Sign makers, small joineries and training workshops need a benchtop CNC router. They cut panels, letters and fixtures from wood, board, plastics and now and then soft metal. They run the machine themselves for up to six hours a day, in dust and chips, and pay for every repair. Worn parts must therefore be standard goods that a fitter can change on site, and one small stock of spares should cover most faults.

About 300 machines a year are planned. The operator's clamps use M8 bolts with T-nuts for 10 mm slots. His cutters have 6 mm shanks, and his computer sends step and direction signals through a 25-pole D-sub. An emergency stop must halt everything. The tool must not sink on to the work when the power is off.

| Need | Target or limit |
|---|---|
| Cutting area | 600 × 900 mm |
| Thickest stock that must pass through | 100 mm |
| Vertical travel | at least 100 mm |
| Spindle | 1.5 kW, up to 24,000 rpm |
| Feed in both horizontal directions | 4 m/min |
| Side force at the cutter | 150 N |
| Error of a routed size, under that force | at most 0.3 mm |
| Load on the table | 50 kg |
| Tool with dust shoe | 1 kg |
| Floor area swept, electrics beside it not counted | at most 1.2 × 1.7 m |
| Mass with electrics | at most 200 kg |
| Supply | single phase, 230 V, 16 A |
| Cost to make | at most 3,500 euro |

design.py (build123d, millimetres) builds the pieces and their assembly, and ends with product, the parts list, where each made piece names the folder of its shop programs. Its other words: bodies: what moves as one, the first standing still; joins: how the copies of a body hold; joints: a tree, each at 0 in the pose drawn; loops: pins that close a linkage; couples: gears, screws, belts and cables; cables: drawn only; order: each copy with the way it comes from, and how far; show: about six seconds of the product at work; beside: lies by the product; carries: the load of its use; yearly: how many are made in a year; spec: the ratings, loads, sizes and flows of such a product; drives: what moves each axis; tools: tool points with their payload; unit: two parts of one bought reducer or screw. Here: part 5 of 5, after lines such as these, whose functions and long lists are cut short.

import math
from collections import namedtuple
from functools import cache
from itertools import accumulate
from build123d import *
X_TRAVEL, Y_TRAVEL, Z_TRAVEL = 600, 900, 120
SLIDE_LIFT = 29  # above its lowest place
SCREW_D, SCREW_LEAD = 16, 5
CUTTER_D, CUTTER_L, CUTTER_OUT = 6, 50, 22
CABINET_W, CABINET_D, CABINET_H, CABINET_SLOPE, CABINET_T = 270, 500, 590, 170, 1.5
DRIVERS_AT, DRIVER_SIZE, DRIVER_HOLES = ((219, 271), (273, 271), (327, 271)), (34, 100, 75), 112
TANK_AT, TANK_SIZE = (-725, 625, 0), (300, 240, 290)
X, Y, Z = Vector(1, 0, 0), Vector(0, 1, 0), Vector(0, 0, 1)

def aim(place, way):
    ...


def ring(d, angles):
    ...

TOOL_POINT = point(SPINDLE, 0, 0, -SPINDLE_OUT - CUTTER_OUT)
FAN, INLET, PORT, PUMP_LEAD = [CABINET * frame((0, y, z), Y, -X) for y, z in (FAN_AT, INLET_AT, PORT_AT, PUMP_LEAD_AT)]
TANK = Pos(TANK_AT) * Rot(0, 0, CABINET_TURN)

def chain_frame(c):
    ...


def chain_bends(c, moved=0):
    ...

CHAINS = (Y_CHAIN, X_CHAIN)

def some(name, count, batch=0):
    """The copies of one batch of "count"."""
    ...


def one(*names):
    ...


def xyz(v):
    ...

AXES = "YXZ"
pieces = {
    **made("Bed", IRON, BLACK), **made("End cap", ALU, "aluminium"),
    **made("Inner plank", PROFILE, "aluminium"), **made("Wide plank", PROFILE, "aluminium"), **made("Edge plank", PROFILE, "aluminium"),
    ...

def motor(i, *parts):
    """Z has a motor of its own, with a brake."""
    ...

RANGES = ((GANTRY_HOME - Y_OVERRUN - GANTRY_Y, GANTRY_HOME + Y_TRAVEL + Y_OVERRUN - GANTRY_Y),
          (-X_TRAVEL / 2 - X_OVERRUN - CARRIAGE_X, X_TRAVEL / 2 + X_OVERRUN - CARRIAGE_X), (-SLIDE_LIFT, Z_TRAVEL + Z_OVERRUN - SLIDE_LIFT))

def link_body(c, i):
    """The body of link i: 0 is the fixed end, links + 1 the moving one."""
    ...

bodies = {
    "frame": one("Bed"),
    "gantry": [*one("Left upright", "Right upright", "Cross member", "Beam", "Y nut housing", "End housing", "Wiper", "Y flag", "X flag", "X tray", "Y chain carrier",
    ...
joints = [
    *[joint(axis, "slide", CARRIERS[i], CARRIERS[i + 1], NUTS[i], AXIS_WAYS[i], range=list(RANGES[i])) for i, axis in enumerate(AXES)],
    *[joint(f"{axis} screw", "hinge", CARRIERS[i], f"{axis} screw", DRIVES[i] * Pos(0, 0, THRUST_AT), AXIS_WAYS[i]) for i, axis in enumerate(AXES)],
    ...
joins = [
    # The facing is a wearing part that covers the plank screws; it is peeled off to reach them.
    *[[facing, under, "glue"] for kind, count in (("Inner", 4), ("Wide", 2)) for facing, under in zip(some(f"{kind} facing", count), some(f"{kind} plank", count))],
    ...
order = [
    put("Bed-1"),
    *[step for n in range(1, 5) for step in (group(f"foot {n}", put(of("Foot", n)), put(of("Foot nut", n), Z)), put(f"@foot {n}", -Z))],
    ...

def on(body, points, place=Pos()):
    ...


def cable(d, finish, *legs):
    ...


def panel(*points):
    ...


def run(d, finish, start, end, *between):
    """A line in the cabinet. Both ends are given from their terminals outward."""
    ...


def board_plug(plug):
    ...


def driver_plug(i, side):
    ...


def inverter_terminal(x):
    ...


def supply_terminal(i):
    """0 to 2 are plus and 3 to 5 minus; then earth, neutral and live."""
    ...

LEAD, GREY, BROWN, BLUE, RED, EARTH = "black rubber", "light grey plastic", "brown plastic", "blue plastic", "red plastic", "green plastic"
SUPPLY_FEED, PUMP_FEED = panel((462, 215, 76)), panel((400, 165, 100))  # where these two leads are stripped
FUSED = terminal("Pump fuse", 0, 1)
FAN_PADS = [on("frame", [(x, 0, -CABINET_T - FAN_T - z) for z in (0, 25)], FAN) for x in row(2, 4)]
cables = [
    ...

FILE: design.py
    run(2, RED, FUSED, board_plug("supply"), (375, 440, 145), (420, 260, 135)), run(2, LEAD, supply_terminal(3), board_plug("supply"), (445, 185, 110)),
    run(2, RED, FUSED, FAN_PADS[0], (365, 440, 150), (300, 200, 165)), run(2, LEAD, supply_terminal(4), FAN_PADS[1], (400, 140, 150)),
    run(2, RED, FUSED, PUMP_FEED, (372, 440, 155), (425, 220, 140)), cable(2, LEAD, supply_terminal(5), PUMP_FEED),
    cable(5, LEAD, PUMP_FEED, panel((330, 140, 105), (130, 70, 110)), on("frame", [(0, 0, z) for z in (-40, -12, 10, 24, 40)], PUMP_LEAD),
          on("frame", [(-50, -165, 150), (0, -150, TANK_SIZE[2] - 10), (20, -95, TANK_SIZE[2] + 35), (20, -60, TANK_SIZE[2])], TANK)),
    # Signals
    *[run(3, GREY, board_plug(f"{axis} driver"), driver_plug(i, 28), (DRIVERS_AT[i][0] + 24, 305 - 5 * i, 138 - 5 * i)) for i, axis in enumerate(AXES)],
    *[run(d, GREY, board_plug(plug), inverter_terminal(x), (330, 215, 145), (140, 222, 125)) for plug, d, x in (("inverter", 4, 0), ("fault", 3, -10))],
    run(4, GREY, on("frame", [(0, 0, -CABINET_T - z) for z in (10, 35)], PORT), board_plug("computer"), (90, 165, 100), (200, 240, 160), (360, 325, 135)),
]


def show():
    safe, depth, centre, radius = Z_TRAVEL - SLIDE_LIFT - 10, RANGES[2][0] + 5, (-190, -280), 120

    def line(a, b, steps):
        return [[u + (v - u) * i / steps for u, v in zip(a, b)] for i in range(1, steps + 1)]

    start, top = (centre[0], centre[1] + radius), (0, 0, safe)
    circle = [(centre[0] + x, centre[1] + y, depth) for x, y in ring(2 * radius, range(105, 451, 15))]
    path = [*line((0, 0, 0), top, 3), *line(top, (*start, safe), 7), *line((*start, safe), (*start, depth), 4), *circle,
            *line((*start, depth), (*start, safe), 3), *line((*start, safe), (0, 20, safe), 9), *line((0, 20, safe), (0, 0, 0), 3)]
    drawn = {c: chain_bends(c) for c in CHAINS}
    return [{"move": {"X": round(x, 1), "Y": round(y, 1), "Z": round(z, 1), "spindle": 160 * (n + 1),
                      **{link_body(c, i + 1): round(bend - drawn[c][i], 3) for c, moved in zip(CHAINS, (y, x)) for i, bend in enumerate(chain_bends(c, round(moved, 1))) if i >= c.still}},
             "seconds": 0.1, "steady": True} for n, (x, y, z) in enumerate(path)]


product = {
    "name": "Benchtop 6090 CNC wood router, 1.5 kW",
    "yearly": 300,
    "pieces": pieces,
    "bodies": bodies,
    "joins": joins,
    "joints": joints,
    "loops": [{"between": [link_body(c, c.links), link_body(c, c.links + 1)], "at": list(c.moving), "axis": xyz(-aim(chain_frame(c), Y))} for c in CHAINS],
    "couples": [{"follows": f"{axis} screw", "drive": axis, "ratio": -360 / SCREW_LEAD, "between": one(f"{axis} ball screw", f"{axis} ball nut"), "unit": True} for axis in AXES],
    # Running and peak force are a third and a half of the motor's 1.9 N m, on a 5 mm lead at 90 %; 800 rpm, and 600 for Z.
    "drives": [*[{"joint": axis, "by": motor(i, "stator", "shaft"), "rated": 700, "peak": 1050, "speed": speed} for i, (axis, speed) in enumerate(zip(AXES, (67, 67, 50)))],
               {"joint": "spindle", "by": one("Spindle case", "Spindle rotor"), "rated": 0.6, "peak": 0.9, "speed": 144000}],
    "tools": [{"on": "Cutter-1", "at": xyz(TOOL_POINT), "payload_kg": 1}],
    "carries": [{"on": some("Inner facing", 4), "newtons": 500}],
    "beside": one("Coolant unit", "Radiator"),
    "cables": cables,
    "order": order,
    "show": show(),
    "spec": {"grams": 176000, "volts": 230, "watts": 2500,
             "loads": [{"on": "Cutter-1", "newtons": 150, "way": xyz(way), "at": xyz(TOOL_POINT + Z * CUTTER_OUT / 2)} for way in (X, Y)]},
}
